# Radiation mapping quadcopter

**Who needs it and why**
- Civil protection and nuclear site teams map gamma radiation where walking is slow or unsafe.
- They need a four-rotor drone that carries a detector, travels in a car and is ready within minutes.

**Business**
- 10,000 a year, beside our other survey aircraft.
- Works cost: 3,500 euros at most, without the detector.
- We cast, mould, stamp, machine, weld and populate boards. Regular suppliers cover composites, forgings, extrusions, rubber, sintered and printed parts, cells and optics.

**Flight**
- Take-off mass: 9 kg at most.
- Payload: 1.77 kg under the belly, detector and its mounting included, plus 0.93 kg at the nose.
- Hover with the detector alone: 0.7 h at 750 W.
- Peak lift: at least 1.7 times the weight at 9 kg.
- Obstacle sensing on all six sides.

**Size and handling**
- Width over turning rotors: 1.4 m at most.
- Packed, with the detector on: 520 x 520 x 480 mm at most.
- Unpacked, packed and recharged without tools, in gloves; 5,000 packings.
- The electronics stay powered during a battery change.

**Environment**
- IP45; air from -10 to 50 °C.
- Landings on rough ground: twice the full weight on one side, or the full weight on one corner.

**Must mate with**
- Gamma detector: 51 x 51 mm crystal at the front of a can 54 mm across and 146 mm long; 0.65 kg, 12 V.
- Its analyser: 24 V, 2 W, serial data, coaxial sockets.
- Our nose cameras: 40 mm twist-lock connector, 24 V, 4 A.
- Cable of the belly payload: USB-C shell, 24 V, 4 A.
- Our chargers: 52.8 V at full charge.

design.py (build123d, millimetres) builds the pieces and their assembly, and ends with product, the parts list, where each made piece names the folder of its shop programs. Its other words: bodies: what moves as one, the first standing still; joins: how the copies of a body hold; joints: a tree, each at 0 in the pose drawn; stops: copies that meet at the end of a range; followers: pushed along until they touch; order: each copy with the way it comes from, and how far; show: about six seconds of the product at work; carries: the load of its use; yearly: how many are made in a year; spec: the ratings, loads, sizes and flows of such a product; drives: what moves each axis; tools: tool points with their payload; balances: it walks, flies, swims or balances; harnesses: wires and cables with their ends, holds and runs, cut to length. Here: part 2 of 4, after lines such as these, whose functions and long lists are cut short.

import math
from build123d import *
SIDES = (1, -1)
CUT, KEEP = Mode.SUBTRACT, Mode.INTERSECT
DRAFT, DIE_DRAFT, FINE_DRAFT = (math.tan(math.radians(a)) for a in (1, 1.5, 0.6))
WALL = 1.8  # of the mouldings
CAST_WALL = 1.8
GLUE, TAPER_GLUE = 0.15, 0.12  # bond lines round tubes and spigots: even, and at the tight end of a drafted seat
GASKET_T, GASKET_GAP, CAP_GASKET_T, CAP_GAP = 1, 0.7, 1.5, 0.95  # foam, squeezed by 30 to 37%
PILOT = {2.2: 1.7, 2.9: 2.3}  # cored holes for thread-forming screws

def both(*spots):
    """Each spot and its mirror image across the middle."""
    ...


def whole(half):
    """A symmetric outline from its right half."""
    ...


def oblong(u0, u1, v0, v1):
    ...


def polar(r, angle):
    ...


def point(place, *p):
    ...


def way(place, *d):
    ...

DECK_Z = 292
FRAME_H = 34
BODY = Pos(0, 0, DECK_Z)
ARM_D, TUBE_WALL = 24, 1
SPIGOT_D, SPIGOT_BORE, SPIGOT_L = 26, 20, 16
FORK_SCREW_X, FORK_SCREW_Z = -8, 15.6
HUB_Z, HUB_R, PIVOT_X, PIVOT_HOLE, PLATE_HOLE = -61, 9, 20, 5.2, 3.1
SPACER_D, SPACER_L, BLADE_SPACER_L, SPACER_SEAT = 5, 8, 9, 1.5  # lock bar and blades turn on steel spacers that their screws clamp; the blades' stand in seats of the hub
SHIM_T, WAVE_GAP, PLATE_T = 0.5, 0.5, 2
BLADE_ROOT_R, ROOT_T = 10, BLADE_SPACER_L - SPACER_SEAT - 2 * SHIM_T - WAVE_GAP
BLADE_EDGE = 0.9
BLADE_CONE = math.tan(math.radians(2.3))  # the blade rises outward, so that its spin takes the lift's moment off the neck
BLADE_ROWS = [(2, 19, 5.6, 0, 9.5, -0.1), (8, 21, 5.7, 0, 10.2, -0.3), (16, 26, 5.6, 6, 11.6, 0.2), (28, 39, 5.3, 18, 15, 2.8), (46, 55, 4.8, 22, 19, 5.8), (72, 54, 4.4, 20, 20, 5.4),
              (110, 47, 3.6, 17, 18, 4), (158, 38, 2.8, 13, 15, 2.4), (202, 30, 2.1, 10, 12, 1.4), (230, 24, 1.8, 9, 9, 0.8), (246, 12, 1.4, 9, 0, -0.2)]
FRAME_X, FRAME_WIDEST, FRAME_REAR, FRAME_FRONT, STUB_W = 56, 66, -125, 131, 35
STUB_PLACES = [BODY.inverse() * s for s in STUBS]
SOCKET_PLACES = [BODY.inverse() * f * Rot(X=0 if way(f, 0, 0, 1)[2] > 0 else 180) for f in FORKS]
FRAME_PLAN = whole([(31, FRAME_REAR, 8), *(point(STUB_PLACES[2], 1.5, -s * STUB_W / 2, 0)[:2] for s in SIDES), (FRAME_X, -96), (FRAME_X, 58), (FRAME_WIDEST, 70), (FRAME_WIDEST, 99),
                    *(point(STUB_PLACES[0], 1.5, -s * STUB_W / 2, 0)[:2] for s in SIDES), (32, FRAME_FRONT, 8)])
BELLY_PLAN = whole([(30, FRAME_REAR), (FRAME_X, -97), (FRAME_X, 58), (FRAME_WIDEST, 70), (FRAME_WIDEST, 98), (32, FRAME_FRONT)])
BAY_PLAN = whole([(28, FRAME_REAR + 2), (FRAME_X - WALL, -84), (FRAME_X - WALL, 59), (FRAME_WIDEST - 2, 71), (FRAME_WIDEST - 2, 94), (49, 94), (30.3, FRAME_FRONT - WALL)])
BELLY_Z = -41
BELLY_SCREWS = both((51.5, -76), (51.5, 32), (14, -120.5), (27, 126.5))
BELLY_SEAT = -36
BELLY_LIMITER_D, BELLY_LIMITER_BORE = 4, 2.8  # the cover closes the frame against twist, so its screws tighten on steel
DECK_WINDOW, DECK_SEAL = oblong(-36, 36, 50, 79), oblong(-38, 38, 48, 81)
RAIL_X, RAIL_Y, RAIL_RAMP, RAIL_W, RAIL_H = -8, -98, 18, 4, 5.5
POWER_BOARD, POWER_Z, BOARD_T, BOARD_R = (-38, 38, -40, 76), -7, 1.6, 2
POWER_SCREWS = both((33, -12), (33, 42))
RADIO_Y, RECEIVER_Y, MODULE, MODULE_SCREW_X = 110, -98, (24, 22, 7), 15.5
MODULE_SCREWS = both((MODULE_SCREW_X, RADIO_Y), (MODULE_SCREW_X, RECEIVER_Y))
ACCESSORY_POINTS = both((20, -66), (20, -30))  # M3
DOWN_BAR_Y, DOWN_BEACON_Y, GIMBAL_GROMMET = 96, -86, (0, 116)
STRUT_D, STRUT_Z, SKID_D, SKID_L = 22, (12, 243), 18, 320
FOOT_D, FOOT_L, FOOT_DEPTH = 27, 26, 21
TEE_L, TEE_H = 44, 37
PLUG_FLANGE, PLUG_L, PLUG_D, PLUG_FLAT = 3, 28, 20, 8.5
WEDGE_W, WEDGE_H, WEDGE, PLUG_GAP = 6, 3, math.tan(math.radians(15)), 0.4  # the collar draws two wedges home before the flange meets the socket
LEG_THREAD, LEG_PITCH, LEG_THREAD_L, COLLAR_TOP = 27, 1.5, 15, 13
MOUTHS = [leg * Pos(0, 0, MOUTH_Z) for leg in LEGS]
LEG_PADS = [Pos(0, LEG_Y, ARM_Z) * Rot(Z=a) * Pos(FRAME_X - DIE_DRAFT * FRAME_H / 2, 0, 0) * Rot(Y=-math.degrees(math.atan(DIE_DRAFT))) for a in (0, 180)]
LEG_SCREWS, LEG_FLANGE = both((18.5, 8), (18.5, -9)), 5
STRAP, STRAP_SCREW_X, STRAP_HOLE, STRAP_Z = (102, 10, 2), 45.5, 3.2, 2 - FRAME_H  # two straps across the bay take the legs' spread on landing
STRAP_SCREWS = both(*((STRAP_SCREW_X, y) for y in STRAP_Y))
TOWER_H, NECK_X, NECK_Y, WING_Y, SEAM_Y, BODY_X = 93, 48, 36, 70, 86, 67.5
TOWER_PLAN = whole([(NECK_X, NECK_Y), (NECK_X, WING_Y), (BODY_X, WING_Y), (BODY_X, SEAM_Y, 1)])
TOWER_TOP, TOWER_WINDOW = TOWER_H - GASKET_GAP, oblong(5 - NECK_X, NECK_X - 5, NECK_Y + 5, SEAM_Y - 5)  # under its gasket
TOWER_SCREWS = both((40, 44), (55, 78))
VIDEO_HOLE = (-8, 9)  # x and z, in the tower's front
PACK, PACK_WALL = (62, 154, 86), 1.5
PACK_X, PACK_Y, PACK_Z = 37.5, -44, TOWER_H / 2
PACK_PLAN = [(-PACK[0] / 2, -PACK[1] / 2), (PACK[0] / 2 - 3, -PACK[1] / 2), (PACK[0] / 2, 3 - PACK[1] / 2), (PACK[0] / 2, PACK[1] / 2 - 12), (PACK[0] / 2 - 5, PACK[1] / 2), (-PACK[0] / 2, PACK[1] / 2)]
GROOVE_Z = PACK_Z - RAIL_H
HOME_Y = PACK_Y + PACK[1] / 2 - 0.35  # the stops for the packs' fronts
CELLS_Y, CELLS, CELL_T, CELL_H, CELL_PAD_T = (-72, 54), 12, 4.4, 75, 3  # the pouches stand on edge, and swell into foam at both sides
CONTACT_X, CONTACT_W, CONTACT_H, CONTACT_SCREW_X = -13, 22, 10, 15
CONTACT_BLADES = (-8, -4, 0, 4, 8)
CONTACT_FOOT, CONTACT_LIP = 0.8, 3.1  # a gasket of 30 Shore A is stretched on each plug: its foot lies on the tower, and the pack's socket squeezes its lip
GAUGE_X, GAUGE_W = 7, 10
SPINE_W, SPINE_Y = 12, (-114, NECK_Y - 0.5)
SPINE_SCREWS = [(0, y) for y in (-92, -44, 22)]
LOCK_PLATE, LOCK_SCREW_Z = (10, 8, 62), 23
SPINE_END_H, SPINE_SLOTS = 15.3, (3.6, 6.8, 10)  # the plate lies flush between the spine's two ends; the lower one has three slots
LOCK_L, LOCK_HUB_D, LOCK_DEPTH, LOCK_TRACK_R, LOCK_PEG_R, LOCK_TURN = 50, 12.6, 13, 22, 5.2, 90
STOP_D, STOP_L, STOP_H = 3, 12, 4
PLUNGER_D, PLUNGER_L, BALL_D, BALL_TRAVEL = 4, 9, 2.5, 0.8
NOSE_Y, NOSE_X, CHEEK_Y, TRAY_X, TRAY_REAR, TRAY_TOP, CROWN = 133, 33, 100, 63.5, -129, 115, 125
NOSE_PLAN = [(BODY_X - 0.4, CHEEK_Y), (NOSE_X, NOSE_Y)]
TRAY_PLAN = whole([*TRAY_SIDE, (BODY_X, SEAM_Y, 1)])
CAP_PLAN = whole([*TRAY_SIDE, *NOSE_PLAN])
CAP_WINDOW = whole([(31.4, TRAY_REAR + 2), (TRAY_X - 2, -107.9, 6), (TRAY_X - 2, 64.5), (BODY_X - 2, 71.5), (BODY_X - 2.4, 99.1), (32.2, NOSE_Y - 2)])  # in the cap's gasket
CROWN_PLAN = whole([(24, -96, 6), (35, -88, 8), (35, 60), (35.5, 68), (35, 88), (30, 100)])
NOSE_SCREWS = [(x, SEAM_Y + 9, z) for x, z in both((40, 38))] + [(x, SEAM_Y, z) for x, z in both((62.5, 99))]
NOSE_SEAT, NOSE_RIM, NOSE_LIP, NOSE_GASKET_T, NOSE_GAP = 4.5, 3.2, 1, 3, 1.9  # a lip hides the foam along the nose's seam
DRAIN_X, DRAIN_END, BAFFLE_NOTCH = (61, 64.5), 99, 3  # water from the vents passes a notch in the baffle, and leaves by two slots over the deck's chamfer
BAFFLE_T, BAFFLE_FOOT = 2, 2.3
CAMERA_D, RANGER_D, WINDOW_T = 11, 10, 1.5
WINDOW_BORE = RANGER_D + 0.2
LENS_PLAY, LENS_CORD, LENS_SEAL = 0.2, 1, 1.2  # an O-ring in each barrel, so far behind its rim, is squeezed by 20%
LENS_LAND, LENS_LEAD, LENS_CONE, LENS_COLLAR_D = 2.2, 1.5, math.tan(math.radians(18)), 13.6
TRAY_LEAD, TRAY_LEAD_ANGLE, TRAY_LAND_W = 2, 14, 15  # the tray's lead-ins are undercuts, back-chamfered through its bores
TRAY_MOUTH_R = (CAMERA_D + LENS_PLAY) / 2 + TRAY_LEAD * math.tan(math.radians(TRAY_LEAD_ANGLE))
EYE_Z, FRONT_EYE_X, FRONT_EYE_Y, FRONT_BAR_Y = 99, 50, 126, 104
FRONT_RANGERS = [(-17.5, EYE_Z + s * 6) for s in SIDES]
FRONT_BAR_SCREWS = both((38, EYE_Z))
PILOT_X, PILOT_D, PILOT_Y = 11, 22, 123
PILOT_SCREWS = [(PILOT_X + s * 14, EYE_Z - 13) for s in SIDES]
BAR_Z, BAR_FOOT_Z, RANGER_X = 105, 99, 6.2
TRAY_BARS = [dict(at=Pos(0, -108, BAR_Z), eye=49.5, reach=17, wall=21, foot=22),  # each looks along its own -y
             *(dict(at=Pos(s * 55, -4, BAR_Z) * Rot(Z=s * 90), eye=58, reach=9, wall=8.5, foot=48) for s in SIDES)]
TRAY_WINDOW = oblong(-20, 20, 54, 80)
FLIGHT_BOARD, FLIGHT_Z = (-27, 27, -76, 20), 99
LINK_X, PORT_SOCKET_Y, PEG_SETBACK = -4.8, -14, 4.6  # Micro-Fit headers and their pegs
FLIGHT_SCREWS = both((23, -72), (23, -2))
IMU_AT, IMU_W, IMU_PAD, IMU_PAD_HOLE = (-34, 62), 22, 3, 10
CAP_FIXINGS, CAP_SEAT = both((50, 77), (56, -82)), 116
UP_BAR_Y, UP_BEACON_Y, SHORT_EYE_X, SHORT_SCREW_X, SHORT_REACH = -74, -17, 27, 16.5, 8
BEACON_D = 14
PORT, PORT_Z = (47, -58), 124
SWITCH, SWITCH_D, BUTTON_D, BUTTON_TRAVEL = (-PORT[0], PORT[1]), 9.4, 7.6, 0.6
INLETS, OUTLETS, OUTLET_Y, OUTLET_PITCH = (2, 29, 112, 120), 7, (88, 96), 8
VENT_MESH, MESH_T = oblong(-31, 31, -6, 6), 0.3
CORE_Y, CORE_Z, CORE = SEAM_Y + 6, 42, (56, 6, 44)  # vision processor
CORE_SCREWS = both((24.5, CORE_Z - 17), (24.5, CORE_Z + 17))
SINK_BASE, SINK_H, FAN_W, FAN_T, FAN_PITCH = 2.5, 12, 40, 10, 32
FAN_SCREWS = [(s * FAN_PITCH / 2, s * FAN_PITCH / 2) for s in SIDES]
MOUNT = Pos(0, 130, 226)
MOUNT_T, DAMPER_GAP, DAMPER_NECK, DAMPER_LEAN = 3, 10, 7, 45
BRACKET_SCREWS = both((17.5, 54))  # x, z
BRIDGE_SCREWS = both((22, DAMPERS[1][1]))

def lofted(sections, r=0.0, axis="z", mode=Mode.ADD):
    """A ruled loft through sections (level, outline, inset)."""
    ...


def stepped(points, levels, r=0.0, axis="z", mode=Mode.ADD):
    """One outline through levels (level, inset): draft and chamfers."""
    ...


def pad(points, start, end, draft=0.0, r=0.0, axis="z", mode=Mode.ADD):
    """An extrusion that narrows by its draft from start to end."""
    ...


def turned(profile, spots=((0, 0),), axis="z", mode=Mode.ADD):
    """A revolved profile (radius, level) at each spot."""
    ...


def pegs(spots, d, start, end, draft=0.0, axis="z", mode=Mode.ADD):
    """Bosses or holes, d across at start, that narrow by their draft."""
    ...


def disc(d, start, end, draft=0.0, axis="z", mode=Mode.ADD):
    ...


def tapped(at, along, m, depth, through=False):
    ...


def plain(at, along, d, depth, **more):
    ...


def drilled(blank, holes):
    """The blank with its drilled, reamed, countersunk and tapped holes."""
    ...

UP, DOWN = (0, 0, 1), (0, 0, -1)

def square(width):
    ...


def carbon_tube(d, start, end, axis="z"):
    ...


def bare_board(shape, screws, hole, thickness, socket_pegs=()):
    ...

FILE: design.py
def aerofoil(x, chord, thick, twist, y, z):
    """A cambered section with a land at each edge; the camber fades out toward the root."""
    wide, drop = polar(chord, twist)
    camber, z = 0.04 * chord * min(twist / 9, 1), z + BLADE_CONE * x
    shares = ((0, 0), (0.04, 0.45), (0.14, 0.85), (0.32, 1), (0.55, 0.82), (0.8, 0.42), (1, 0))
    upper, lower = ([Vector(x, y - t * wide, z - t * drop + 4 * camber * t * (1 - t) + s * (BLADE_EDGE + full * (thick - BLADE_EDGE)) / 2) for t, full in shares] for s in SIDES)
    steps = [t ** 0.8 for t, _ in shares]
    return Wire([Edge.make_spline(upper, parameters=steps), Edge.make_line(upper[-1], lower[-1]), Edge.make_spline(lower, parameters=steps), Edge.make_line(lower[0], upper[0])])


def make_blade_ccw():
    with BuildPart() as blade:
        add(Solid.make_loft([aerofoil(*row) for row in BLADE_ROWS]))
        with Locations(Rot(Z=180)):
            turned([(0, -ROOT_T / 2), (BLADE_ROOT_R - 0.2, -ROOT_T / 2), (BLADE_ROOT_R, 0), (BLADE_ROOT_R - 0.2, ROOT_T / 2), (0, ROOT_T / 2)])
        disc(PIVOT_HOLE, -ROOT_T, ROOT_T, mode=CUT)
    return blade.part


def make_blade_cw():
    with BuildPart() as blade:
        mirror(make_blade_ccw(), Plane.XZ)
    return blade.part


# ---- Legs
LEG_PAD = MOUTHS[0].inverse() * LEG_PADS[0]
SOCKET_R = 14
SOCKET_NOSE = [(LEG_THREAD / 2 - 1, 0), (LEG_THREAD / 2, 1), (LEG_THREAD / 2, LEG_THREAD_L + 2), (SOCKET_R + 0.5, LEG_THREAD_L + 3)]
SOCKET_HOLES = [plain(point(LEG_PAD, 0, y, z), way(LEG_PAD, 1, 0, 0), 3.4, LEG_FLANGE + 1) for y, z in LEG_SCREWS]


def keyed_stem(play, length, mode=Mode.ADD):
    """The plug's nose and its socket: a fine taper with a flat that clocks the skid."""
    with BuildPart() as stem:
        r = PLUG_D / 2 + play
        turned([(0, 0), (r, 0), (r - DRAFT * (length - 2), length - 2), (r - DRAFT * length - 1, length), (0, length)])
        pad([(PLUG_FLAT + play, 0), (15, 0), (15, length), (PLUG_FLAT + play - DRAFT * length, length)], -15, 15, axis="y", mode=CUT)
    add(stem.part, mode=mode)


def leg_wedges(reach, height, mode=Mode.ADD):
    pad(whole([(WEDGE_W / 2 + WEDGE, -1), (WEDGE_W / 2 - WEDGE * height, height)]), -reach, reach, axis="y", mode=mode)


def socket_bore(mode=Mode.ADD):
    keyed_stem(0.1, 45, mode)
    leg_wedges(SOCKET_R + 1, WEDGE_H + 0.6, mode)


def socket_casting():
    with BuildPart() as socket:
        turned([(0, 0), (SOCKET_R, 0), (SOCKET_R, 45), (8, 52), (0, 52.8)])
        with Locations(LEG_PAD):
            lofted([(y, oblong(-2, LEG_FLANGE + DRAFT * (LEG_SCREWS[0][0] - 2 - abs(y)), -15 + abs(y) / 12, 14 - abs(y) / 12), 0) for y in (-23, 0, 23)], axis="y")
            stepped(oblong(1, 12, -15, 0), [(-3, 0.2), (0, 0), (3, 0.2)], axis="y")
            pad([(-0.4, 0), (-0.05, 25), (-20, 25), (-20, -25), (-0.05, -25)], -40, 40, mode=CUT)
        socket_bore(CUT)
    return socket.part


def make_leg_socket():
    with BuildPart() as socket:
        add(socket_casting())
        turned([*SOCKET_NOSE, (SOCKET_R + 0.5, 0)], mode=CUT)
        with Locations(LEG_PAD):
            pad(square(80), 0, -5, axis="x", mode=CUT)
    return drilled(socket.part, SOCKET_HOLES)


def make_leg_plug():
    spigot, end = STRUT_D / 2 - TUBE_WALL - TAPER_GLUE, -PLUG_FLANGE - PLUG_L
    with BuildPart() as plug:
        leg_wedges(SOCKET_R, WEDGE_H)
        disc(24.4, -2, WEDGE_H + 1, DRAFT, mode=KEEP)
        turned([(0, 0), (PLUG_D / 2, 0), (PLUG_D / 2, -PLUG_GAP), (12.4, -PLUG_GAP), (12.3, -PLUG_FLANGE), (spigot, -PLUG_FLANGE), (spigot - FINE_DRAFT * PLUG_L, end + 0.5), (spigot - 0.8, end), (0, end)])
        pad(oblong(PLUG_FLAT, SOCKET_R, -8, 8), -PLUG_GAP, 1, mode=CUT)
        keyed_stem(0, PLUG_L)
        turned([(0, end), (6.3, end), (5.8, 0), (6.2, PLUG_L), (0, PLUG_L)], mode=CUT)
    return plug.part


def make_leg_collar(stock=0.0):
    """With stock: the moulding, before it is bored and threaded."""
    lip, bore = -PLUG_FLANGE, LEG_THREAD / 2 - stock
    with BuildPart() as collar:
        turned([(STRUT_D / 2 + 0.2, lip - 4), (14, lip - 4), (16.2, lip), (15.9, COLLAR_TOP - 1), (15, COLLAR_TOP), (bore + stock / 6, COLLAR_TOP), (bore, lip), (STRUT_D / 2 + 0.25, lip)])
        with PolarLocations(0, 12, 15):
            pad([(15.4, -1.2), (17, -2.4), (17, 2.4), (15.4, 1.2)], lip + 2, 16, -DRAFT, mode=CUT)
    return collar.part


def make_strut():
    return carbon_tube(STRUT_D, *STRUT_Z)


def make_skid():
    return carbon_tube(SKID_D, -SKID_L / 2, SKID_L / 2, "y")


def tee_strut_bore(mode=Mode.ADD):
    r = STRUT_D / 2 + TAPER_GLUE
    turned([(0, 3), (7.8, 3), (8, STRUT_Z[0]), (r, STRUT_Z[0]), (r + FINE_DRAFT * (TEE_H - STRUT_Z[0]), TEE_H), (0, TEE_H)], mode=mode)


def tee_skid_bore(side, mode=Mode.ADD):
    disc(SKID_D + 2 * TAPER_GLUE, 0, side * TEE_L / 2, -FINE_DRAFT, "y", mode)


def make_skid_tee():
    with BuildPart() as tee:
        turned([(0, -TEE_L / 2), (11.5, -TEE_L / 2, 1), (11.5, TEE_L / 2, 1), (0, TEE_L / 2)], axis="y")
        turned([(0, 0), (10.5, 0), (13.5, STRUT_Z[0]), (13.5, TEE_H, 1), (0, TEE_H)])
        tee_strut_bore(CUT)
        for s in SIDES:
            tee_skid_bore(s, CUT)
    return tee.part


def make_foot():
    r, bore = FOOT_D / 2, SKID_D / 2 - 0.25  # stretched over the skid
    with BuildPart() as foot:
        turned([(bore + 0.8, 0), (r - 2, 0), (r, 4, 3), (r, FOOT_L, 8), (0, FOOT_L), (0, FOOT_DEPTH), (bore, FOOT_DEPTH), (bore, 1)])
    return foot.part


# ---- Centre frame and belly
FRAME_HOLES = [
    *(tapped((x, y, -FRAME_H), UP, 2.5, 7) for x, y in BELLY_SCREWS),
    *(tapped((x, y, POWER_Z), UP, 2.5, 4.3) for x, y in POWER_SCREWS + MODULE_SCREWS),
    *(tapped(point(BODY.inverse() * p, 0, y, z), way(p, -1, 0, 0), 3, 5.8) for p in LEG_PADS for y, z in LEG_SCREWS),
    *(tapped((x, FRAME_FRONT - 0.5, z + MOUNT.position.Z - DECK_Z), (0, -1, 0), 3, 7.5, through=True) for x, z in BRACKET_SCREWS),
    *(tapped((x, y, STRAP_Z), UP, 3, 7) for x, y in STRAP_SCREWS),
    *(plain(point(p, 0, 0, 0), way(p, -1, 0, 0), SPIGOT_D, SPIGOT_L + 1) for p in STUB_PLACES),
    *(plain(point(p, FORK_SCREW_X, 0, FORK_SCREW_Z), way(p, *DOWN), 3.4, 4) for p in SOCKET_PLACES)]


def frame_shell(wall=0.0, mode=Mode.ADD):
    lean = DIE_DRAFT * (FRAME_H - 2)
    stepped(FRAME_PLAN, [(-FRAME_H, wall), (-2 - wall / 2, wall + lean), (-wall, wall / 2 + lean + 2)], 3, mode=mode)


def stub_faces(low, high):
    """Trims the four stubs, leaving so much at the bottom and at the top."""
    with Locations(*STUB_PLACES):
        pad([(low, -FRAME_H / 2 - 1), (5, -FRAME_H / 2 - 1), (5, FRAME_H / 2 + 1), (high, FRAME_H / 2 + 1)], -STUB_W, STUB_W, axis="y", mode=CUT)


def battery_rails(base, crest):
    """Both guides, each with its lead-in and its stop."""
    up, tail, half = math.copysign(1, crest - base), RAIL_Y - RAIL_RAMP, RAIL_W / 2
    with BuildPart() as rail:
        pad(whole([(0.7, tail), (half, RAIL_Y - 5), (half, HOME_Y + 1)]), crest, base - up / 2, -DIE_DRAFT)
        pad([(tail - 1, base), (RAIL_Y, crest), (RAIL_Y, crest + up), (tail - 1, crest + up)], -RAIL_W, RAIL_W, axis="x", mode=CUT)
        pad(oblong(-9, 9, HOME_Y + 0.1, HOME_Y + 2.1), crest + 3 * up, base - up / 2, -DIE_DRAFT, 0.6)
    with Locations(*both((PACK_X + RAIL_X, 0))):
        add(rail.part)


def frame_casting():
    with BuildPart() as frame:
        frame_shell()
        with BuildPart(mode=CUT):  # the bay, less what stands in it
            frame_shell(CAST_WALL)
            with Locations(*STUB_PLACES):
                pad(oblong(1 - SPIGOT_L, 6, -STUB_W / 2, STUB_W / 2), -FRAME_H / 2 - 1, FRAME_H / 2, -DIE_DRAFT, 2, mode=CUT)
            for s in SIDES:  # webs from the rear stubs to the rear wall
                pad(oblong(s * 29.5, s * 36, FRAME_REAR - 3, FRAME_REAR + 6), -FRAME_H - 1, 0, -DIE_DRAFT, 2, mode=CUT)
            for x, y in BELLY_SCREWS:  # each boss runs into its wall
                u, v = (math.copysign(8, x), 0) if abs(y) < 100 else (0, math.copysign(8, y))
                pad(oblong(x - 3 + min(u, 0), x + 3 + max(u, 0), y - 3 + min(v, 0), y + 3 + max(v, 0)), -FRAME_H - 1, 0, -DRAFT, 2.5, mode=CUT)
            pegs(POWER_SCREWS + MODULE_SCREWS, 5.6, POWER_Z, 0, -2 * DIE_DRAFT, mode=CUT)
            for x, y in STRAP_SCREWS:  # ribs for the legs' screws and the straps
                pad(oblong(x - math.copysign(3, x), 1.4 * x, y - 3, y + 3), STRAP_Z, 0, -DRAFT, 2.5, mode=CUT)
            for x, _ in BRACKET_SCREWS:
                pad(oblong(x - 3, x + 3, FRAME_FRONT - 5.5, FRAME_FRONT + 5), -17, 0, -DIE_DRAFT, 1.5, mode=CUT)
        stub_faces(0.46, 0.06)
        with Locations(*STUB_PLACES):  # each fork's spigot lies in two walls
            pad(oblong(3.6 - SPIGOT_L, -2.6, 2.4 - STUB_W / 2, STUB_W / 2 - 2.4), -FRAME_H / 2 - 1, FRAME_H / 2 - 5, DIE_DRAFT, 2.5, mode=CUT)
        with Locations(*SOCKET_PLACES):
            pegs([(FORK_SCREW_X, 0)], 6.4, FORK_SCREW_Z, FORK_SCREW_Z + 5, -0.4, mode=CUT)
        battery_rails(0, RAIL_H)
        pad(DECK_WINDOW, -3, 1, r=4, mode=CUT)
        pegs(SPINE_SCREWS + TOWER_SCREWS, 3.3, -2.5, 1, mode=CUT)
    return frame.part


def make_centre_frame():
    with BuildPart() as frame:
        add(frame_casting())
        stub_faces(0, 0)
    return drilled(frame.part, FRAME_HOLES)


STRAP_PLAN = oblong(-STRAP[0] / 2, STRAP[0] / 2, -STRAP[1] / 2, STRAP[1] / 2)


def make_tie_strap():
    with BuildPart() as strap:
        pad(STRAP_PLAN, 0, STRAP[2], r=3)
        pegs(both((STRAP_SCREW_X, 0)), STRAP_HOLE, 0, STRAP[2], mode=CUT)
    return strap.part


def flat_gasket(outside, outside_r, window, window_r, thickness=GASKET_T):
    with BuildPart() as gasket:
        pad(outside, 0, thickness, r=outside_r)
        pad(window, 0, thickness, r=window_r, mode=CUT)
    return gasket.part


# outline and window, each with its corner radius; the belly's gasket also covers the stubs' pockets
BELLY_GASKET, DECK_GASKET, TOWER_GASKET = (BELLY_PLAN, 8, BAY_PLAN, 2), (DECK_SEAL, 6, DECK_WINDOW, 4), (TOWER_PLAN, 3, TOWER_WINDOW, 3)
CAP_GASKET = (CAP_PLAN, 4, CAP_WINDOW, 4, CAP_GASKET_T)


def make_belly_gasket():
    return flat_gasket(*BELLY_GASKET)


def make_deck_gasket():
    return flat_gasket(*DECK_GASKET)


def make_tower_gasket():
    return flat_gasket(*TOWER_GASKET)


def short_bar_seat(y, skin, out):
    """Openings and screw bosses for a sensor bar that looks up (out = 1) or down (out = -1)."""
    eyes, bore, collar = both((SHORT_EYE_X, y)), (CAMERA_D + LENS_PLAY) / 2, LENS_COLLAR_D / 2
    land, mouth = skin - out * LENS_LAND, skin - out * (LENS_LAND + LENS_LEAD)
    pegs(both((SHORT_SCREW_X, y)), 5, skin - out, skin - out * SHORT_REACH, DRAFT)
    pegs(both((SHORT_SCREW_X, y)), PILOT[2.2], skin - out * 1.5, skin - out * SHORT_REACH, mode=CUT)
    pegs(eyes, LENS_COLLAR_D, mouth, skin - out, -DRAFT)
    turned([(0, skin + 2 * out), (bore, skin + 2 * out), (bore, land, 1), (bore + LENS_LEAD * LENS_CONE, mouth, 0.5),
            (collar, mouth), (collar, mouth - out), (0, mouth - out)], eyes, mode=CUT)
    pegs(both((RANGER_X, y)), WINDOW_BORE, skin + 2 * out, skin - out * 3, mode=CUT)


BELLY_INSERTS = ACCESSORY_POINTS + [(x, y + MOUNT.position.Y) for x, y in BRIDGE_SCREWS]


def belly_shell(wall=0.0, mode=Mode.ADD):
    stepped(BELLY_PLAN, [(-FRAME_H, wall), (BELLY_SEAT + 0.5 + wall / 2, wall + 0.05), (BELLY_Z + wall, 6 + wall / 2)], 8, mode=mode)


def make_belly_cover():
    hole = BELLY_LIMITER_D / 2 - 0.02
    with BuildPart() as belly:
        belly_shell()
        with BuildPart(mode=CUT):
            belly_shell(WALL)
            pegs(BELLY_SCREWS, 8, 1 - FRAME_H, BELLY_Z, -DRAFT, mode=CUT)
            for y in (*(y for _, y in BELLY_INSERTS[::2]), 20):
                pad(oblong(-70, 70, y - 0.6, y + 0.6), BELLY_Z + 5, BELLY_Z, -DRAFT, mode=CUT)
        pad(square(300), -FRAME_H - GASKET_GAP, 1 - FRAME_H, mode=CUT)
        pegs(BELLY_SCREWS, 5, -FRAME_H - GASKET_GAP, -FRAME_H, DRAFT)  # collars set the gasket's squeeze
        pegs(BELLY_INSERTS, 8, BELLY_Z + 8.3, BELLY_Z + 1, -DRAFT)
        turned([(0, -FRAME_H), (hole, -FRAME_H), (hole, BELLY_SEAT), (2.6, BELLY_SEAT), (2.7, BELLY_Z), (0, BELLY_Z)], BELLY_SCREWS, mode=CUT)
        pegs(BELLY_INSERTS, 4, BELLY_Z, BELLY_Z + 7, mode=CUT)
        short_bar_seat(DOWN_BAR_Y, BELLY_Z, -1)
        pegs([(0, DOWN_BEACON_Y)], BEACON_D + 0.2, BELLY_Z, BELLY_Z + 3, mode=CUT)
        pegs([GIMBAL_GROMMET], 8, BELLY_Z, BELLY_Z + 3, mode=CUT)
    return belly.part


# ---- Tower, spine, batteries and lock
def tower_shell(wall=0.0, mode=Mode.ADD):
    stepped(TOWER_PLAN, [(wall, wall + FINE_DRAFT * (TOWER_H - wall)), (TOWER_TOP, wall + FINE_DRAFT * GASKET_GAP)], 3, mode=mode)


def tower_rear_openings(mode=Mode.ADD):
    for x, z in both((PACK_X + CONTACT_X, PACK_Z)):
        pad(oblong(x - CONTACT_W / 2 - 0.2, x + CONTACT_W / 2 + 0.2, z - CONTACT_H / 2 - 0.2, z + CONTACT_H / 2 + 0.2), NECK_Y - 1, NECK_Y + 4, r=1, axis="y", mode=mode)
        pegs([(x + s * CONTACT_SCREW_X, z) for s in SIDES], 2.8, NECK_Y - 1, NECK_Y + 4, axis="y", mode=mode)


def make_tower():
    with BuildPart() as tower:
        tower_shell()
        pegs(LOWER_WELLS, 6.4, NOSE_SCREWS[0][1], SEAM_Y - 1.5, -DRAFT, "y")
        pegs(CORE_SCREWS, 5, CORE_Y, SEAM_Y - 1.5, -DRAFT, "y")
        tower_shell(WALL, CUT)
        pegs(TOWER_SCREWS, 6.4, 9, 1, -DRAFT)
        pegs(TOWER_SCREWS, PILOT[2.9], 0, 9, mode=CUT)
        pad(DECK_SEAL, GASKET_GAP, 0, -0.2, 6, mode=CUT)
        pad(DECK_WINDOW, -1, 3, r=4, mode=CUT)
        pegs(LOWER_WELLS, PILOT[2.9], NOSE_SCREWS[0][1], SEAM_Y - 0.5, axis="y", mode=CUT)
        pegs(CORE_SCREWS, PILOT[2.2], CORE_Y, SEAM_Y - 0.5, axis="y", mode=CUT)
        with Locations((VIDEO_HOLE[0], 0, VIDEO_HOLE[1])):
            pad(oblong(-4.5, 4.5, -3, 3), SEAM_Y - 4, SEAM_Y, r=2, axis="y", mode=CUT)
        tower_rear_openings(CUT)
    return tower.part


def spine_holes(side, mode=Mode.ADD):
    """Pilot holes and the hollow of an end from above (1) or below (-1), or the slots and the holes for inserts and plunger from behind (0)."""
    half, rear = LOCK_PLATE[0] / 2 - WALL, SPINE_Y[0] - LOCK_PLATE[1]
    if side:
        pad(oblong(-half, half, rear + WALL, SPINE_Y[0]), PACK_Z + side * PACK_Z, PACK_Z + side * (PACK_Z - SPINE_END_H + WALL), FINE_DRAFT, 0.6, mode=mode)
        pegs(SPINE_SCREWS, PILOT[2.9], PACK_Z + side * PACK_Z, PACK_Z + side * (PACK_Z - 9), mode=mode)
    else:
        pegs([(0, PACK_Z + s * LOCK_SCREW_Z) for s in SIDES], 4, SPINE_Y[0], SPINE_Y[0] + 7, axis="y", mode=mode)
        pegs([(0, PACK_Z + LOCK_PEG_R)], PLUNGER_D + 0.6, SPINE_Y[0], SPINE_Y[0] + 1.5, axis="y", mode=mode)
        for z in SPINE_SLOTS:
            pad(oblong(-2.4, 2.4, z - 0.8, z + 0.8), rear - 0.5, rear + WALL + 0.4, FINE_DRAFT, 0.6, "y", mode)


def make_spine():
    (y0, y1), half = SPINE_Y, SPINE_W / 2
    bays = (y0 + 1, y0 + 48, y0 + 100, y1 - 1)
    with BuildPart() as spine:
        pad(whole([(half, y0), (half, y1 - 0.2), (0, y1)]), 0, TOWER_H)
        for z, s in ((0, 1), (TOWER_H, -1)):
            lofted([(y0 - depth, oblong(DRAFT * depth - LOCK_PLATE[0] / 2, LOCK_PLATE[0] / 2 - DRAFT * depth, z, z + s * (SPINE_END_H - DRAFT * depth)), 0) for depth in (0, LOCK_PLATE[1])], axis="y")
        for s in SIDES:
            for a, b in zip(bays, bays[1:]):
                for z0, z1 in ((1, PACK_Z), (PACK_Z, TOWER_H - 1)):
                    pad(oblong(a + 0.8, b - 0.8, z0 + 0.8, z1 - 0.8), s * half, s * WALL / 2, DRAFT, 2, "x", CUT)
        for s in SIDES:
            turned([(0, PACK_Z + s * (PACK_Z - 1)), (3.2, PACK_Z + s * (PACK_Z - 1)), (3.2, PACK_Z + s * (PACK_Z - 10)), (0, PACK_Z + s * (PACK_Z - 11.5))], SPINE_SCREWS)
            turned([(0, y0 + 1), (4, y0 + 1), (4, y0 + 8), (0, y0 + 9.5)], [(0, PACK_Z + s * LOCK_SCREW_Z)], "y")
        turned([(0, y0 + 1), (3.6, y0 + 1), (3.4, y0 + 2.8), (0, y0 + 3.2)], [(0, PACK_Z + LOCK_PEG_R)], "y")
        for side in (1, -1, 0):
            spine_holes(side, CUT)
    return spine.part

def battery_half():
    top, rear, front = PACK[2] / 2, -PACK[1] / 2, PACK[1] / 2
    lean = FINE_DRAFT * top
    side = RAIL_W / 2 + 0.25
    groove = [(RAIL_X + x, y) for x, y in whole([(side, RAIL_Y - PACK_Y - RAIL_RAMP / 2), (side, front - 14), (side + 4, front + 5)])]  # with a flared mouth
    with BuildPart() as half:
        stepped(PACK_PLAN, [(0, 0), (top - 1.5, lean), (top, lean + 1.5)], 2)
        with BuildPart():  # the track, with a ramp up which the lock bar presses the pack home
            pegs([(-PACK_X, 0)], 2 * LOCK_TRACK_R, rear + 1, rear - 2, axis="y")
            pad([(2 - PACK[0] / 2, rear + 0.1), (5.5 - PACK[0] / 2, rear - 0.95), (0, rear - 0.95), (0, rear + 2), (2 - PACK[0] / 2, rear + 2)], 0, top, FINE_DRAFT, mode=KEEP)
        with BuildPart(mode=CUT):
            stepped(PACK_PLAN, [(0, PACK_WALL), (top - 2.2, PACK_WALL + lean), (top - PACK_WALL, PACK_WALL + lean + 0.7)], 2)
            stepped(groove, [(GROOVE_Z - PACK_WALL, -1), (top, -2.4)], 1, mode=CUT)
        pad(groove, GROOVE_Z - 0.04, top + 1, -DIE_DRAFT, 1, mode=CUT)
        pad(oblong(CONTACT_X - CONTACT_W / 2 - 0.15, CONTACT_X + CONTACT_W / 2 + 0.15, front - 4, front + 1), 0, CONTACT_H / 2, DRAFT, mode=CUT)
        pad(oblong(GAUGE_X - GAUGE_W / 2 - 0.1, GAUGE_X + GAUGE_W / 2 + 0.1, rear - 1, rear + 4), 0, 1.3, DRAFT, mode=CUT)
    return half.part


def battery_lip(grow, height, mode):
    """The step that locates the two halves for welding, along both long sides."""
    for s in SIDES:
        x = s * (PACK[0] / 2 - PACK_WALL)
        pad(oblong(*sorted((x - s * grow, x + s * (0.7 + grow))), -66 - grow, 58 + grow), 0, height, mode=mode)


def make_battery_lid():
    with BuildPart() as lid:
        add(battery_half())
        battery_lip(0.05, 1.1, CUT)
    return lid.part


def make_battery_shell():
    with BuildPart() as shell:
        mirror(battery_half(), Plane.XY)
        battery_lip(0, 1, Mode.ADD)
    return shell.part


def make_cell_block():  # twelve pouch cells between two edge carriers, behind their protection board
    wide, high, (y0, y1) = CELLS * CELL_T / 2, GROOVE_Z - PACK_WALL - GLUE, CELLS_Y
    with BuildPart() as block:
        pad(oblong(2 - wide, wide - 2, y0 + 1, y1), -high, high)
        with Locations(*((k * CELL_T - wide, 0, 0) for k in range(CELLS))):
            stepped(oblong(y0, y1 - 3, -CELL_H / 2, CELL_H / 2), [(0, 0.8), (1, 0), (CELL_T - 1, 0), (CELL_T, 0.8)], axis="x")
        pad(oblong(GAUGE_X - GAUGE_W / 2, GAUGE_X + GAUGE_W / 2, -1.2, 1.2), y0 + 2, -PACK[1] / 2 - 0.2, r=0.8, axis="y")  # charge gauge
    return block.part


CELL_PAD = oblong(CELLS_Y[0] + 1, CELLS_Y[1] - 4, 1 - CELL_H / 2, CELL_H / 2 - 1)


def make_cell_pad():
    with BuildPart() as cushion:
        pad(CELL_PAD, 0, CELL_PAD_T, r=3)
    return cushion.part


def make_battery_socket():  # origin: the pack's front face
    shape = oblong(-CONTACT_W / 2, CONTACT_W / 2, -CONTACT_H / 2, CONTACT_H / 2)
    with BuildPart() as socket:
        pad(shape, 1, -9, axis="y")
        for y in (0.05, -PACK_WALL - 1.1):
            stepped(shape, [(y, -1.2), (y + 0.95, -1.2)], axis="y")
        for x in CONTACT_BLADES:
            pad(oblong(x - 0.5, x + 0.5, -3.2, 3.2), 1, -7, axis="y", mode=CUT)
    return socket.part


def make_battery_contact():  # origin: the inside of the tower's rear wall
    with BuildPart() as contact:
        pad(oblong(-CONTACT_SCREW_X - 3.5, CONTACT_SCREW_X + 3.5, -4, 4), 0, 5, r=2, axis="y")
        pad(oblong(-CONTACT_W / 2, CONTACT_W / 2, -CONTACT_H / 2, CONTACT_H / 2), 6, -4, r=1, axis="y")
        for x in CONTACT_BLADES:
            pad([(-3, -3), (-10, -3), (-11, -2), (-11, 2), (-10, 3), (-3, 3)], x - 0.48, x + 0.48, axis="x")
        pegs(both((CONTACT_SCREW_X, 0)), 2.5, 0, 5, axis="y", mode=CUT)
    return contact.part


def make_contact_gasket():
    plug = oblong(-CONTACT_W / 2, CONTACT_W / 2, -CONTACT_H / 2, CONTACT_H / 2)
    with BuildPart() as gasket:
        stepped(plug, [(0, -1.4), (CONTACT_FOOT, -1.4), (CONTACT_FOOT + 0.3, -0.95), (CONTACT_LIP, -0.85)], 1)
        stepped(plug, [(0, 0.1), (CONTACT_FOOT, 0.1), (CONTACT_FOOT + 0.3, -0.2), (CONTACT_LIP, -0.3)], 1, mode=CUT)
    return gasket.part


LOCK_HOLES = [tapped((0, 0, 0), DOWN, 3, 9, through=True), tapped((0, LOCK_PEG_R, 0), DOWN, PLUNGER_D, 9.5, through=True), plain((0, -LOCK_PEG_R, 0), DOWN, STOP_D - 0.2, 10, ream=STOP_D - 0.02),
              *(plain((0, s * LOCK_SCREW_Z, 0), DOWN, 3.4, 9, countersink=6.8) for s in SIDES)]


def make_lock_plate():
    with BuildPart() as bar:
        Box(LOCK_PLATE[0], LOCK_PLATE[2], LOCK_PLATE[1], align=(Align.CENTER, Align.CENTER, Align.MAX))
    return drilled(bar.part, LOCK_HOLES)


def lock_notch(mode=Mode.ADD):
    """A quadrant in the bar's underside, whose ends meet the stop pin."""
    end, inner, outer = STOP_D / 2 + 0.06, LOCK_PEG_R - STOP_D / 2 - 0.25, LOCK_PEG_R + STOP_D / 2 + 0.25
    pad([(end, -8), (end, -inner, 1), (-inner, -inner, inner - 0.1), (-inner, end, 1), (-outer, end, 1), (-outer, -8)], 0, STOP_H + 0.3, FINE_DRAFT, mode=mode)


def make_lock_bar():
    seat = SPACER_L - WAVE_GAP - 0.05
    with BuildPart() as bar:
        stepped(whole([(0, -4.8, 0), (LOCK_L / 2, -3.6), (LOCK_L / 2, 3.6), (0, 4.8, 0)]), [(0, 0), (LOCK_DEPTH - 3, 0.4), (LOCK_DEPTH - 1.5, 1.6)], 3)
        turned([(0, 0), (LOCK_HUB_D / 2, 0), (LOCK_HUB_D / 2 - 0.3, LOCK_DEPTH, 0.8), (0, LOCK_DEPTH)])
        for s in SIDES:
            pad([(s * 8.6, -2.4), (s * 22.5, -1.7), (s * 22.5, 1.7), (s * 8.6, 2.4)], 0, LOCK_DEPTH - 3.5, 2 * DRAFT, 1.2, mode=CUT)
        turned([(0, 0), (PIVOT_HOLE / 2 + 0.06, 0), (PIVOT_HOLE / 2 - 0.02, seat), (4.6, seat), (4.7, LOCK_DEPTH), (0, LOCK_DEPTH)], mode=CUT)
        lock_notch(CUT)
        deep = BALL_TRAVEL + BALL_D / 2 * (math.sqrt(2) - 1) - 0.04
        with Locations(*(Rot(Z=90 - a) for a in (0, LOCK_TURN))):  # two V grooves for the ball, which it leaves at 0.17 N m
            pad([(-deep - 1, -1), (deep + 1, -1), (0, deep)], LOCK_PEG_R - 1.5, LOCK_PEG_R + 1.5, axis="x", mode=CUT)
    return bar.part


# ---- Nose, top tray and cap
def nose_shell(wall=0.0, mode=Mode.ADD):
    stepped(whole([(BODY_X + 0.4, 2 * SEAM_Y - CHEEK_Y, 0), *NOSE_PLAN]), [(-wall, wall), (TRAY_TOP + wall, wall)], 6, mode=mode)


def nose_room(share=1.0, mode=Mode.ADD):
    """The inside of the nose, whose floor and sides are wide enough for the gasket; share: of the walls that it leaves."""
    half = BODY_X - share * NOSE_RIM + 0.15
    with BuildPart() as room:
        nose_shell(share * WALL)
        pad(oblong(-half, half, share * (NOSE_RIM - 1), TRAY_TOP + 5), 2 * SEAM_Y - CHEEK_Y, NOSE_Y, FINE_DRAFT, axis="y", mode=KEEP)
    add(room.part, mode=mode)


def nose_drains(mode=Mode.ADD):
    """Slots in the floor along both side walls, open toward the seam."""
    for s in SIDES:
        pad(oblong(*(s * x for x in DRAIN_X), -1, NOSE_RIM + 1), SEAM_Y, DRAIN_END, 3 * DRAFT, axis="y", mode=mode)


NOSE_SEAM = Pos(0, SEAM_Y - FINE_DRAFT * TOWER_H, 0) * Rot(X=-math.degrees(math.atan(FINE_DRAFT)))  # the tower's front
LOWER_WELLS, UPPER_WELLS = ([(x, z) for x, _, z in screws] for screws in (NOSE_SCREWS[:2], NOSE_SCREWS[2:]))
NOSE_COLLAR_D = 5


def make_nose():
    eyes, pilot, bore = both((FRONT_EYE_X, EYE_Z)), [(PILOT_X, EYE_Z)], (CAMERA_D + LENS_PLAY) / 2
    ranger_x, end, rim = FRONT_RANGERS[0][0], NOSE_Y + 5, TRAY_TOP - FINE_DRAFT * (CHEEK_Y + 2 - SEAM_Y)
    with BuildPart() as nose:
        nose_shell()
        turned([(0, 106), (11, 106), (8, FRONT_EYE_Y, 1), (0, FRONT_EYE_Y)], eyes, "y")
        turned([(0, 116), (7, 116), (4.8, 126, 1), (0, 126)], LOWER_WELLS, "y")
        turned([(0, NOSE_Y - 1), (16, NOSE_Y - 1), (14, NOSE_Y + 2), (0, NOSE_Y + 2)], pilot, "y")
        pad(oblong(ranger_x - 8.5, ranger_x + 8.5, EYE_Z - 14.5, EYE_Z + 14.5), NOSE_Y - 1, NOSE_Y + 1, 0.6, 8, "y")
        nose_room(mode=CUT)
        nose_drains(CUT)
        with BuildPart():
            for x, y, z in NOSE_SCREWS:
                pegs([(x, z)], 8.6, y, NOSE_Y, -FINE_DRAFT, "y")
            pegs(FRONT_BAR_SCREWS, 4.4, FRONT_BAR_Y, NOSE_Y, -FINE_DRAFT, "y")
            pegs(PILOT_SCREWS, 4.8, PILOT_Y, NOSE_Y, -DRAFT, "y")
            nose_shell(WALL / 3, KEEP)
        with Locations(NOSE_SEAM):
            pad(oblong(NOSE_LIP - BODY_X, BODY_X - NOSE_LIP, -2, TRAY_TOP + 2), NOSE_GAP, -2, -DRAFT, axis="y", mode=CUT)
        pegs(UPPER_WELLS, NOSE_COLLAR_D, SEAM_Y + 3, SEAM_Y, DRAFT, "y")  # set the gasket's squeeze
        for x, y, z in NOSE_SCREWS:
            turned([(0, y - 1), (1.6, y - 1), (1.6, y + NOSE_SEAT), (2.95, y + NOSE_SEAT), (2.95 + FINE_DRAFT * (NOSE_Y - y), NOSE_Y), (0, NOSE_Y)], [(x, z)], "y", CUT)
        pegs(FRONT_BAR_SCREWS, PILOT[2.2], FRONT_BAR_Y, FRONT_BAR_Y + 8, axis="y", mode=CUT)
        pegs(PILOT_SCREWS, PILOT[2.2], PILOT_Y, PILOT_Y + 8, axis="y", mode=CUT)
        turned([(0, FRONT_BAR_Y), (7.6, FRONT_BAR_Y), (6.2, FRONT_EYE_Y - 3.5), (bore, FRONT_EYE_Y - 2.5), (bore, NOSE_Y), (0, NOSE_Y)], eyes, "y", CUT)
        pegs(pilot, PILOT_D + LENS_PLAY, NOSE_Y - 3, NOSE_Y + 3, axis="y", mode=CUT)
        pegs(pilot, PILOT_D + 1.2, NOSE_Y - WALL - 0.2, NOSE_Y, 0.5, "y", CUT)
        pegs(FRONT_RANGERS, WINDOW_BORE, NOSE_Y - 3, NOSE_Y + 3, axis="y", mode=CUT)
        pad([(SEAM_Y, 0), (end, FINE_DRAFT * (end - SEAM_Y)), (end, rim), (CHEEK_Y + 2, rim), (SEAM_Y, TRAY_TOP)], -80, 80, axis="x", mode=KEEP)
    return nose.part


NOSE_GASKET = whole([(BODY_X - NOSE_LIP, 0), (BODY_X - NOSE_LIP, TRAY_TOP), (57, TRAY_TOP), (57, 92), (61, 88), (61, 5, 3)])


def make_nose_gasket():
    with BuildPart() as gasket:
        pad(NOSE_GASKET, 0, NOSE_GASKET_T)
        pegs(UPPER_WELLS, NOSE_COLLAR_D, 0, NOSE_GASKET_T, mode=CUT)
    return gasket.part


# The baffle parts the fan's suction, under the inlets, from its blast, under the outlets
BAFFLE = whole([(BAFFLE_NOTCH / 2, BAFFLE_FOOT + BAFFLE_NOTCH), (BAFFLE_NOTCH / 2, BAFFLE_FOOT), (52.8, BAFFLE_FOOT),
                (52.8, EYE_Z - 7), (57.3, EYE_Z - 3, 4), (57.3, EYE_Z + 3, 4), (52.8, EYE_Z + 7), (52.8, 116.8), (30, 121.4)])
BAFFLE_HOLES = [(9, LOWER_WELLS), (4.6, FRONT_BAR_SCREWS), (CAMERA_D - 0.4, both((FRONT_EYE_X, EYE_Z)))]
BAFFLE_WINDOWS = [oblong(x - w / 2, x + w / 2, z - h / 2, z + h / 2) for x, z, w, h in ((0, CORE_Z, FAN_W, FAN_W), (PILOT_X, EYE_Z, 22, 22), (FRONT_RANGERS[0][0], EYE_Z, 12, 24))]


def make_air_baffle():
    with BuildPart() as baffle:
        pad(BAFFLE, 0, BAFFLE_T)
        for d, spots in BAFFLE_HOLES:
            pegs(spots, d, 0, BAFFLE_T, mode=CUT)
        for window in BAFFLE_WINDOWS:
            pad(window, 0, BAFFLE_T, r=2.5, mode=CUT)
    return baffle.part


def tray_shell(wall=0.0, mode=Mode.ADD):
    stepped(TRAY_PLAN, [(TOWER_H + wall, wall / 2 + 1.9), (TOWER_H + 1.5 + wall / 2, wall + 0.4), (TRAY_TOP, wall)], 4, mode=mode)


def tray_openings(bar, mode=Mode.ADD):
    with Locations(bar["at"]):
        pegs(both((bar["eye"], 0)), CAMERA_D + LENS_PLAY, -1, -30, axis="y", mode=mode)
        pegs(both((RANGER_X, 0)), WINDOW_BORE, -1, -30, axis="y", mode=mode)


def tray_notch(mode=Mode.ADD):
    """For the cables from the nose."""
    pad(oblong(-32, 32, SEAM_Y - 4, SEAM_Y + 1), TOWER_H + WALL + 5, TRAY_TOP + 1, -0.1, mode=mode)


def tray_pilots(mode=Mode.ADD):
    pegs(UPPER_WELLS, PILOT[2.9], SEAM_Y + 1, SEAM_Y - 9.2, axis="y", mode=mode)


BAR_SCREWS = [point(bar["at"], s * bar["foot"], 7, 0)[:2] for bar in TRAY_BARS for s in SIDES]


def tray_moulding():
    floor = TOWER_H + WALL
    with BuildPart() as tray:
        tray_shell()
        rear, *sides = TRAY_BARS
        with Locations(rear["at"]):
            turned([(0, -3), (9.3, -3), (8, -rear["reach"], 1), (0, -rear["reach"])], both((rear["eye"], 0)), "y")
            pad(oblong(-14.5, 14.5, -8.2, 8.2), 1 - rear["wall"], -rear["wall"] - 0.7, 0.5, 8, "y")  # a bezel round the two infrared windows
            pad(oblong(-11.8, 11.8, -5.6, 5.6), 0.05 - rear["wall"], -rear["wall"] - 1, -0.8, 5.4, "y", CUT)
        for s in SIDES:  # lands for the nose's gasket
            pad(oblong(s * 56, s * (BODY_X - 0.5), SEAM_Y - 4, SEAM_Y - 0.02), TRAY_TOP - 1, TOWER_H, FINE_DRAFT)
        for bar in sides:
            with Locations(bar["at"]):
                pegs(both((bar["eye"], 0)), 17, 1 - bar["wall"], -bar["reach"] - 0.5, 0.5, "y")
                pad(oblong(-42, 42, -7.5, 7.5), 1 - bar["wall"], -bar["wall"] - 0.6, 0.5, 5, "y")
        with BuildPart(mode=CUT):
            tray_shell(WALL)
            for x, z in UPPER_WELLS:
                pad(oblong(*sorted((x - math.copysign(3, x), 1.2 * x)), SEAM_Y - 10.2, SEAM_Y + 2), z + 3, TOWER_H, -DRAFT, 1, mode=CUT)
        for bar in sides:  # lands for the lead-ins
            with Locations(*(bar["at"] * Pos(s * bar["eye"], 0, 0) for s in SIDES)):
                pad(oblong(-TRAY_LAND_W / 2, TRAY_LAND_W / 2, 1 - bar["wall"], LENS_LAND + TRAY_LEAD - bar["reach"]), floor - 0.5 - BAR_Z, TRAY_LAND_W / 2, FINE_DRAFT, 0.6)
        pegs(CAP_FIXINGS, 6, CAP_SEAT - 2, floor - 1, -FINE_DRAFT)
        pegs(CAP_FIXINGS, PILOT[2.9] + 0.1, CAP_SEAT - 2, CAP_SEAT - 11, FINE_DRAFT, mode=CUT)
        pegs(CAP_FIXINGS, 3.4, TOWER_H - 1, CAP_SEAT - 13, DRAFT, mode=CUT)
        pegs(FLIGHT_SCREWS + BAR_SCREWS, 4.8, FLIGHT_Z, floor - 1, -DRAFT)
        pegs(FLIGHT_SCREWS + BAR_SCREWS, PILOT[2.2], FLIGHT_Z, floor - 0.8, mode=CUT)
        battery_rails(TOWER_H, TOWER_H - RAIL_H + 0.5)
        stepped(TRAY_WINDOW, [(floor - 1, -1.4), (floor + 2, -1.3)], 4)  # a kerb keeps drips out of the tower
        pad(TRAY_WINDOW, TOWER_H - 1, floor + 3, -DRAFT, 4, mode=CUT)
        tray_notch(CUT)
        pegs(SPINE_SCREWS, 3.2, TOWER_H - 1, floor + 1, mode=CUT)
        for bar in TRAY_BARS:
            tray_openings(bar, CUT)
        tray_pilots(CUT)
    return tray.part


def make_top_tray():
    with BuildPart() as tray:
        add(tray_moulding())
        for bar in TRAY_BARS:
            land = LENS_LAND - bar["reach"]
            with Locations(bar["at"]):
                turned([(0, land), ((CAMERA_D + LENS_PLAY) / 2, land), (TRAY_MOUTH_R, land + TRAY_LEAD), (TRAY_MOUTH_R, -1), (0, -1)], both((bar["eye"], 0)), "y", CUT)
    return tray.part


BROW = Pos(0, CHEEK_Y, CROWN - WALL) * Rot(X=-math.degrees(math.atan2(CROWN - TRAY_TOP - 3.5, NOSE_Y - WALL / 2 - 2 - CHEEK_Y)))  # the inside of the cap's front slope
VENTS = [Pos(0, sum(OUTLET_Y) / 2, CROWN - WALL), BROW * Pos(0, sum(INLETS[2:]) / 2 - CHEEK_Y + 0.4, 0)]


def cap_shell(wall=0.0, mode=Mode.ADD):
    lofted([(TRAY_TOP, CAP_PLAN, wall), (TRAY_TOP + 2 - 0.7 * wall, CAP_PLAN, wall + 0.1), (TRAY_TOP + 3.5 - wall, CAP_PLAN, wall / 2 + 2), (CROWN - wall, CROWN_PLAN, 0)], 4, mode=mode)


def make_top_cap():
    beacon = [(0, UP_BEACON_Y)]
    with BuildPart() as cap:
        cap_shell()
        with Locations(*both(PORT)):  # pads for the payload port and the power switch
            pad(oblong(-7, 7, -15, 15), PORT_Z, PORT_Z - 6, -0.2, 3)
        with GridLocations(OUTLET_PITCH, 0, OUTLETS, 1):
            for y0, y1 in ((UP_BAR_Y + 10, UP_BEACON_Y - 13), (UP_BEACON_Y + 13, OUTLET_Y[0] - 4)):
                pad(oblong(-1.2, 1.2, y0, y1), CROWN - 0.2, CROWN + 0.7, 0.4, 1)
        pegs(beacon, BEACON_D + 8, CROWN - 0.2, CROWN + 1, 1)
        cap_shell(WALL, CUT)
        pad(square(300), TRAY_TOP - 1, TRAY_TOP + CAP_GAP, mode=CUT)
        with Locations(*both(PORT)):
            pad(oblong(-5.4, 5.4, -13.4, 13.4), PORT_Z - WALL, PORT_Z - 8, -0.2, 1.5, mode=CUT)
        with BuildPart():
            pegs(CAP_FIXINGS, 9, CAP_SEAT - 2, CROWN, -DRAFT)
            with BuildPart(mode=KEEP):
                cap_shell(WALL / 3)
                pad(square(300), TRAY_TOP - 3, TRAY_TOP)
        turned([(0, CAP_SEAT - 3), (1.6, CAP_SEAT - 3), (1.6, CAP_SEAT), (3, CAP_SEAT), (3.2, CROWN), (0, CROWN)], CAP_FIXINGS, mode=CUT)
        with GridLocations(OUTLET_PITCH, 0, OUTLETS, 1):
            pad(oblong(-1.7, 1.7, *OUTLET_Y), TRAY_TOP + 1, CROWN + 1, r=1, mode=CUT)
        for s in SIDES:
            pad(oblong(s * INLETS[0], s * INLETS[1], *INLETS[2:]), TRAY_TOP + 1, CROWN + 1, r=2, mode=CUT)
        short_bar_seat(UP_BAR_Y, CROWN, 1)
        pegs(beacon, BEACON_D + 0.2, CROWN - 3, CROWN + 2, mode=CUT)
        with Locations(PORT):
            pad(oblong(-2.2, 2.2, -5.1, 5.1), PORT_Z - 3, PORT_Z + 1, r=1.5, mode=CUT)  # for a USB-C receptacle
        pegs([SWITCH], SWITCH_D + 0.2, PORT_Z - 3, PORT_Z + 1, mode=CUT)
    return cap.part


def make_cap_gasket():
    return flat_gasket(*CAP_GASKET)


def make_vent_mesh():  # water-repellent, self-adhesive
    with BuildPart() as mesh:
        pad(VENT_MESH, 0, MESH_T, r=2)
    return mesh.part


def make_infrared_window():
    with BuildPart() as window:
        disc(RANGER_D, 0, WINDOW_T)
    return window.part


def lenses(spots, d, reach, axis):
    """Camera barrels from level 0 to reach, each with a groove for its O-ring and its domed glass in a rim."""
    s = math.copysign(1, reach)
    a, b, root = reach - s * (LENS_SEAL + 0.65 * LENS_CORD), reach - s * (LENS_SEAL - 0.65 * LENS_CORD), (d + LENS_PLAY) / 2 - 0.8 * LENS_CORD
    turned([(0, 0), (d / 2, 0), (d / 2, a), (root, a), (root, b), (d / 2, b), (d / 2, reach),
            (0.4 * d, reach), (0.33 * d, reach - s * 0.12 * d), (0.15 * d, reach - s * 0.2, 0.3 * d), (0, reach - s * 0.2)], spots, axis)


def make_front_sensor_bar():  # origin: its seat on the nose's bosses
    rangers = [(x, z - EYE_Z) for x, z in FRONT_RANGERS]
    with BuildPart() as bar:
        pad(oblong(-FRONT_EYE_X - 6, FRONT_EYE_X + 6, -6.5, 6.5), -3, 0, r=4, axis="y")
        lenses(both((FRONT_EYE_X, 0)), CAMERA_D, FRONT_EYE_Y - FRONT_BAR_Y, "y")
        pad(oblong(rangers[0][0] - 6, rangers[0][0] + 6, -12, 12), 0, 18, r=2, axis="y")
        pegs(rangers, RANGER_D - 1, 0, NOSE_Y + 1 - WINDOW_T - FRONT_BAR_Y, axis="y")
        pegs([(x, 0) for x, _ in FRONT_BAR_SCREWS], 2.4, -3, 0, axis="y", mode=CUT)
    return bar.part


def tray_bar(eye, reach, wall, foot, at):
    with BuildPart() as bar:
        pad(oblong(-eye - 6, eye + 6, -6, 6), 0, 3, r=4, axis="y")
        lenses(both((eye, 0)), CAMERA_D, -reach, "y")
        pegs(both((RANGER_X, 0)), RANGER_D - 1, 0, WINDOW_T - wall, axis="y")
        for s in SIDES:
            pad(oblong(s * foot - 3, s * foot + 3, 1, 10), BAR_FOOT_Z - BAR_Z, BAR_FOOT_Z - BAR_Z + 2, r=1)
        pegs(both((foot, 7)), 2.4, -7, 0, mode=CUT)
    return bar.part


def make_rear_sensor_bar():
    return tray_bar(**TRAY_BARS[0])


def make_side_sensor_bar():
    return tray_bar(**TRAY_BARS[1])


def make_short_sensor_bar():
    with BuildPart() as bar:
        pad(oblong(-SHORT_EYE_X - 6, SHORT_EYE_X + 6, -6, 6), -2, 0, r=3)
        pad(oblong(-6, 6, -6, 6), -5, 0)
        lenses(both((SHORT_EYE_X, 0)), CAMERA_D, SHORT_REACH, "z")
        pegs(both((RANGER_X, 0)), RANGER_D - 1, 0, SHORT_REACH - WINDOW_T)
        pegs(both((SHORT_SCREW_X, 0)), 2.4, -2, 0, mode=CUT)
    return bar.part


def make_pilot_camera():
    screws = [(x - PILOT_X, z - EYE_Z) for x, z in PILOT_SCREWS]
    with BuildPart() as camera:
        pad(square(22), -14, 0, r=3, axis="y")
        pad(oblong(-17, 17, -16, -8), -2, 0, r=2, axis="y")
        lenses([(0, 0)], PILOT_D, NOSE_Y + 2 - PILOT_Y, "y")
        pegs(screws, 2.4, -2, 0, axis="y", mode=CUT)
    return camera.part


def make_beacon():  # origin: the inside of the wall
    with BuildPart() as beacon:
        turned([(0, -5), (9, -5), (9, 0), (BEACON_D / 2, 0), (BEACON_D / 2, 8, 4), (0, 8)])
    return beacon.part


def make_payload_port():  # USB-C receptacle, 8.4 x 2.6 inside; origin: the inside of the wall
    with BuildPart() as port:
        pad(oblong(-5, 5, -11, 11), -8, 0, r=1.5)
        pad(oblong(-2.1, 2.1, -5, 5), 0, WALL, r=1.5)
        pad(oblong(-1.3, 1.3, -4.2, 4.2), WALL - 6.5, WALL, r=1.2, mode=CUT)
    return port.part


def make_power_switch():  # origin: the inside of the wall
    with BuildPart() as switch:
        pad(oblong(-5, 5, -8, 8), -7, 0, r=1.5)
        disc(SWITCH_D, 0, WALL)
        disc(BUTTON_D + 0.2, -2 - BUTTON_TRAVEL, WALL, mode=CUT)
    return switch.part


def make_power_button():
    with BuildPart() as button:
        turned([(0, -2), (BUTTON_D / 2, -2), (BUTTON_D / 2, WALL + 0.8, 0.6), (0, WALL + 0.8)])
    return button.part


def make_payload_plug():  # angled USB-C plug
    with BuildPart() as plug:
        pad(oblong(-1.3, 1.3, -4.2, 4.2), -6.3, 0, r=1.2)
        stepped(oblong(-5, 10, -6.5, 6.5), [(0, 0), (6, 0), (7, 1)], 3)
        pegs([(0, 3.5)], 6, 9, 17, 0.08, "x")
    return plug.part


def make_power_board():  # hangs under the deck, parts downward
    return bare_board(oblong(*POWER_BOARD), POWER_SCREWS, 2.7, BOARD_T, [(0, POWER_BOARD[3] - PEG_SETBACK)])


def make_flight_board():
    socket_pegs = [*((LINK_X + s * 5.35, FLIGHT_BOARD[3] - PEG_SETBACK) for s in SIDES), (FLIGHT_BOARD[1] - PEG_SETBACK, PORT_SOCKET_Y)]
    return bare_board(oblong(*FLIGHT_BOARD), FLIGHT_SCREWS, 2.4, BOARD_T, socket_pegs)


def make_shielded_module():
    w, l, h = MODULE
    with BuildPart() as module:
        pad(oblong(-MODULE_SCREW_X - 3, MODULE_SCREW_X + 3, -4, 4), 0, BOARD_T, r=2)
        pad(oblong(-w / 2, w / 2, -l / 2, l / 2), 0, h, r=1)
        pegs(both((MODULE_SCREW_X, 0)), 2.7, 0, BOARD_T, mode=CUT)
    return module.part


def make_inertial_module():
    with BuildPart() as module:
        stepped(square(IMU_W), [(0, 0), (9, 0), (10, 1)], 3)
    return module.part


def make_inertial_pad():
    with BuildPart() as cushion:
        pad(square(IMU_W), 0, IMU_PAD, r=3)
        disc(IMU_PAD_HOLE, 0, IMU_PAD, mode=CUT)
    return cushion.part


def make_vision_processor():
    with BuildPart() as module:
        pad(oblong(-CORE[0] / 2, CORE[0] / 2, -CORE[2] / 2, CORE[2] / 2), -CORE[1], 0, r=2, axis="y")
        pegs([(x, z - CORE_Z) for x, z in CORE_SCREWS], 2.5, -CORE[1], 0, axis="y", mode=CUT)
    return module.part


SINK_FINS = [(x, 5.4 if abs(x) == FAN_PITCH / 2 else 1.2) for x in (16, 9, 4.5, 0, -4.5, -9, -16)]
SINK_SECTION = [(-CORE[0] / 2, 0), (CORE[0] / 2, 0), (CORE[0] / 2, SINK_BASE),
                *(p for x, t in SINK_FINS for p in ((x + t / 2, SINK_BASE), (x + t / 2, SINK_H), (x - t / 2, SINK_H), (x - t / 2, SINK_BASE))), (-CORE[0] / 2, SINK_BASE)]
SINK_HOLES = [*(plain((x, SINK_BASE, z - CORE_Z), (0, -1, 0), 2.5, 4) for x, z in CORE_SCREWS), *(tapped((x, SINK_H, -y), (0, -1, 0), 3, 7.5) for x, y in FAN_SCREWS)]


def make_heat_sink():
    with BuildPart() as sink:
        pad(SINK_SECTION, -CORE[2] / 2, CORE[2] / 2)
    return drilled(sink.part, SINK_HOLES)


def make_fan_frame():
    with BuildPart() as frame:
        pad(square(FAN_W), 0, FAN_T, r=3.4)
        disc(37.4, 0, FAN_T, mode=CUT)
        disc(21, 0, 2)
        with PolarLocations(0, 3, 90):
            pad(oblong(9, 19.4, -1.9, 1.9), 0, 2)
        pegs(square(FAN_PITCH), 3.5, 0, FAN_T, mode=CUT)
    return frame.part


def make_fan_rotor():
    with BuildPart() as rotor:
        turned([(0, 2.4), (10.5, 2.4), (10.5, FAN_T - 0.5, 0.8), (0, FAN_T - 0.5)])
        with PolarLocations(0, 7):
            lofted([(x, [(-w, 2.8), (1 - w, 2.8), (w, 8.6), (w - 1, 8.6)], 0) for x, w in ((9.5, 3), (17, 5.5))], axis="x")
    return rotor.part


# ---- Nose mount
def damper_place(damper, side=1):
    return Pos(side * damper[0], *damper[1:]) * Rot(Y=side * DAMPER_LEAN)


def damper_seat(damper, level, along):
    """x and z of a spot on the slanted seat at that level of a damper's axis."""
    return point(damper_place(damper), along, 0, level)[::2]


def band(line):
    """A symmetric strip of the mount's thickness that lies on the right half of a line (x, z)."""
    spots = [Vector(p[0], p[1]) for p in [(0, line[0][1]), *line]]
    normals = [Vector(0, 0, 1).cross(b - a).normalized() for a, b in zip(spots, spots[1:])]
    over = [p + (m + n) * (MOUNT_T / (1 + m.dot(n))) for p, m, n in zip(spots[1:], normals, normals[1:] + normals[-1:])]
    return whole([*map(tuple, line), *((p.X, p.Y) for p in over[::-1])])
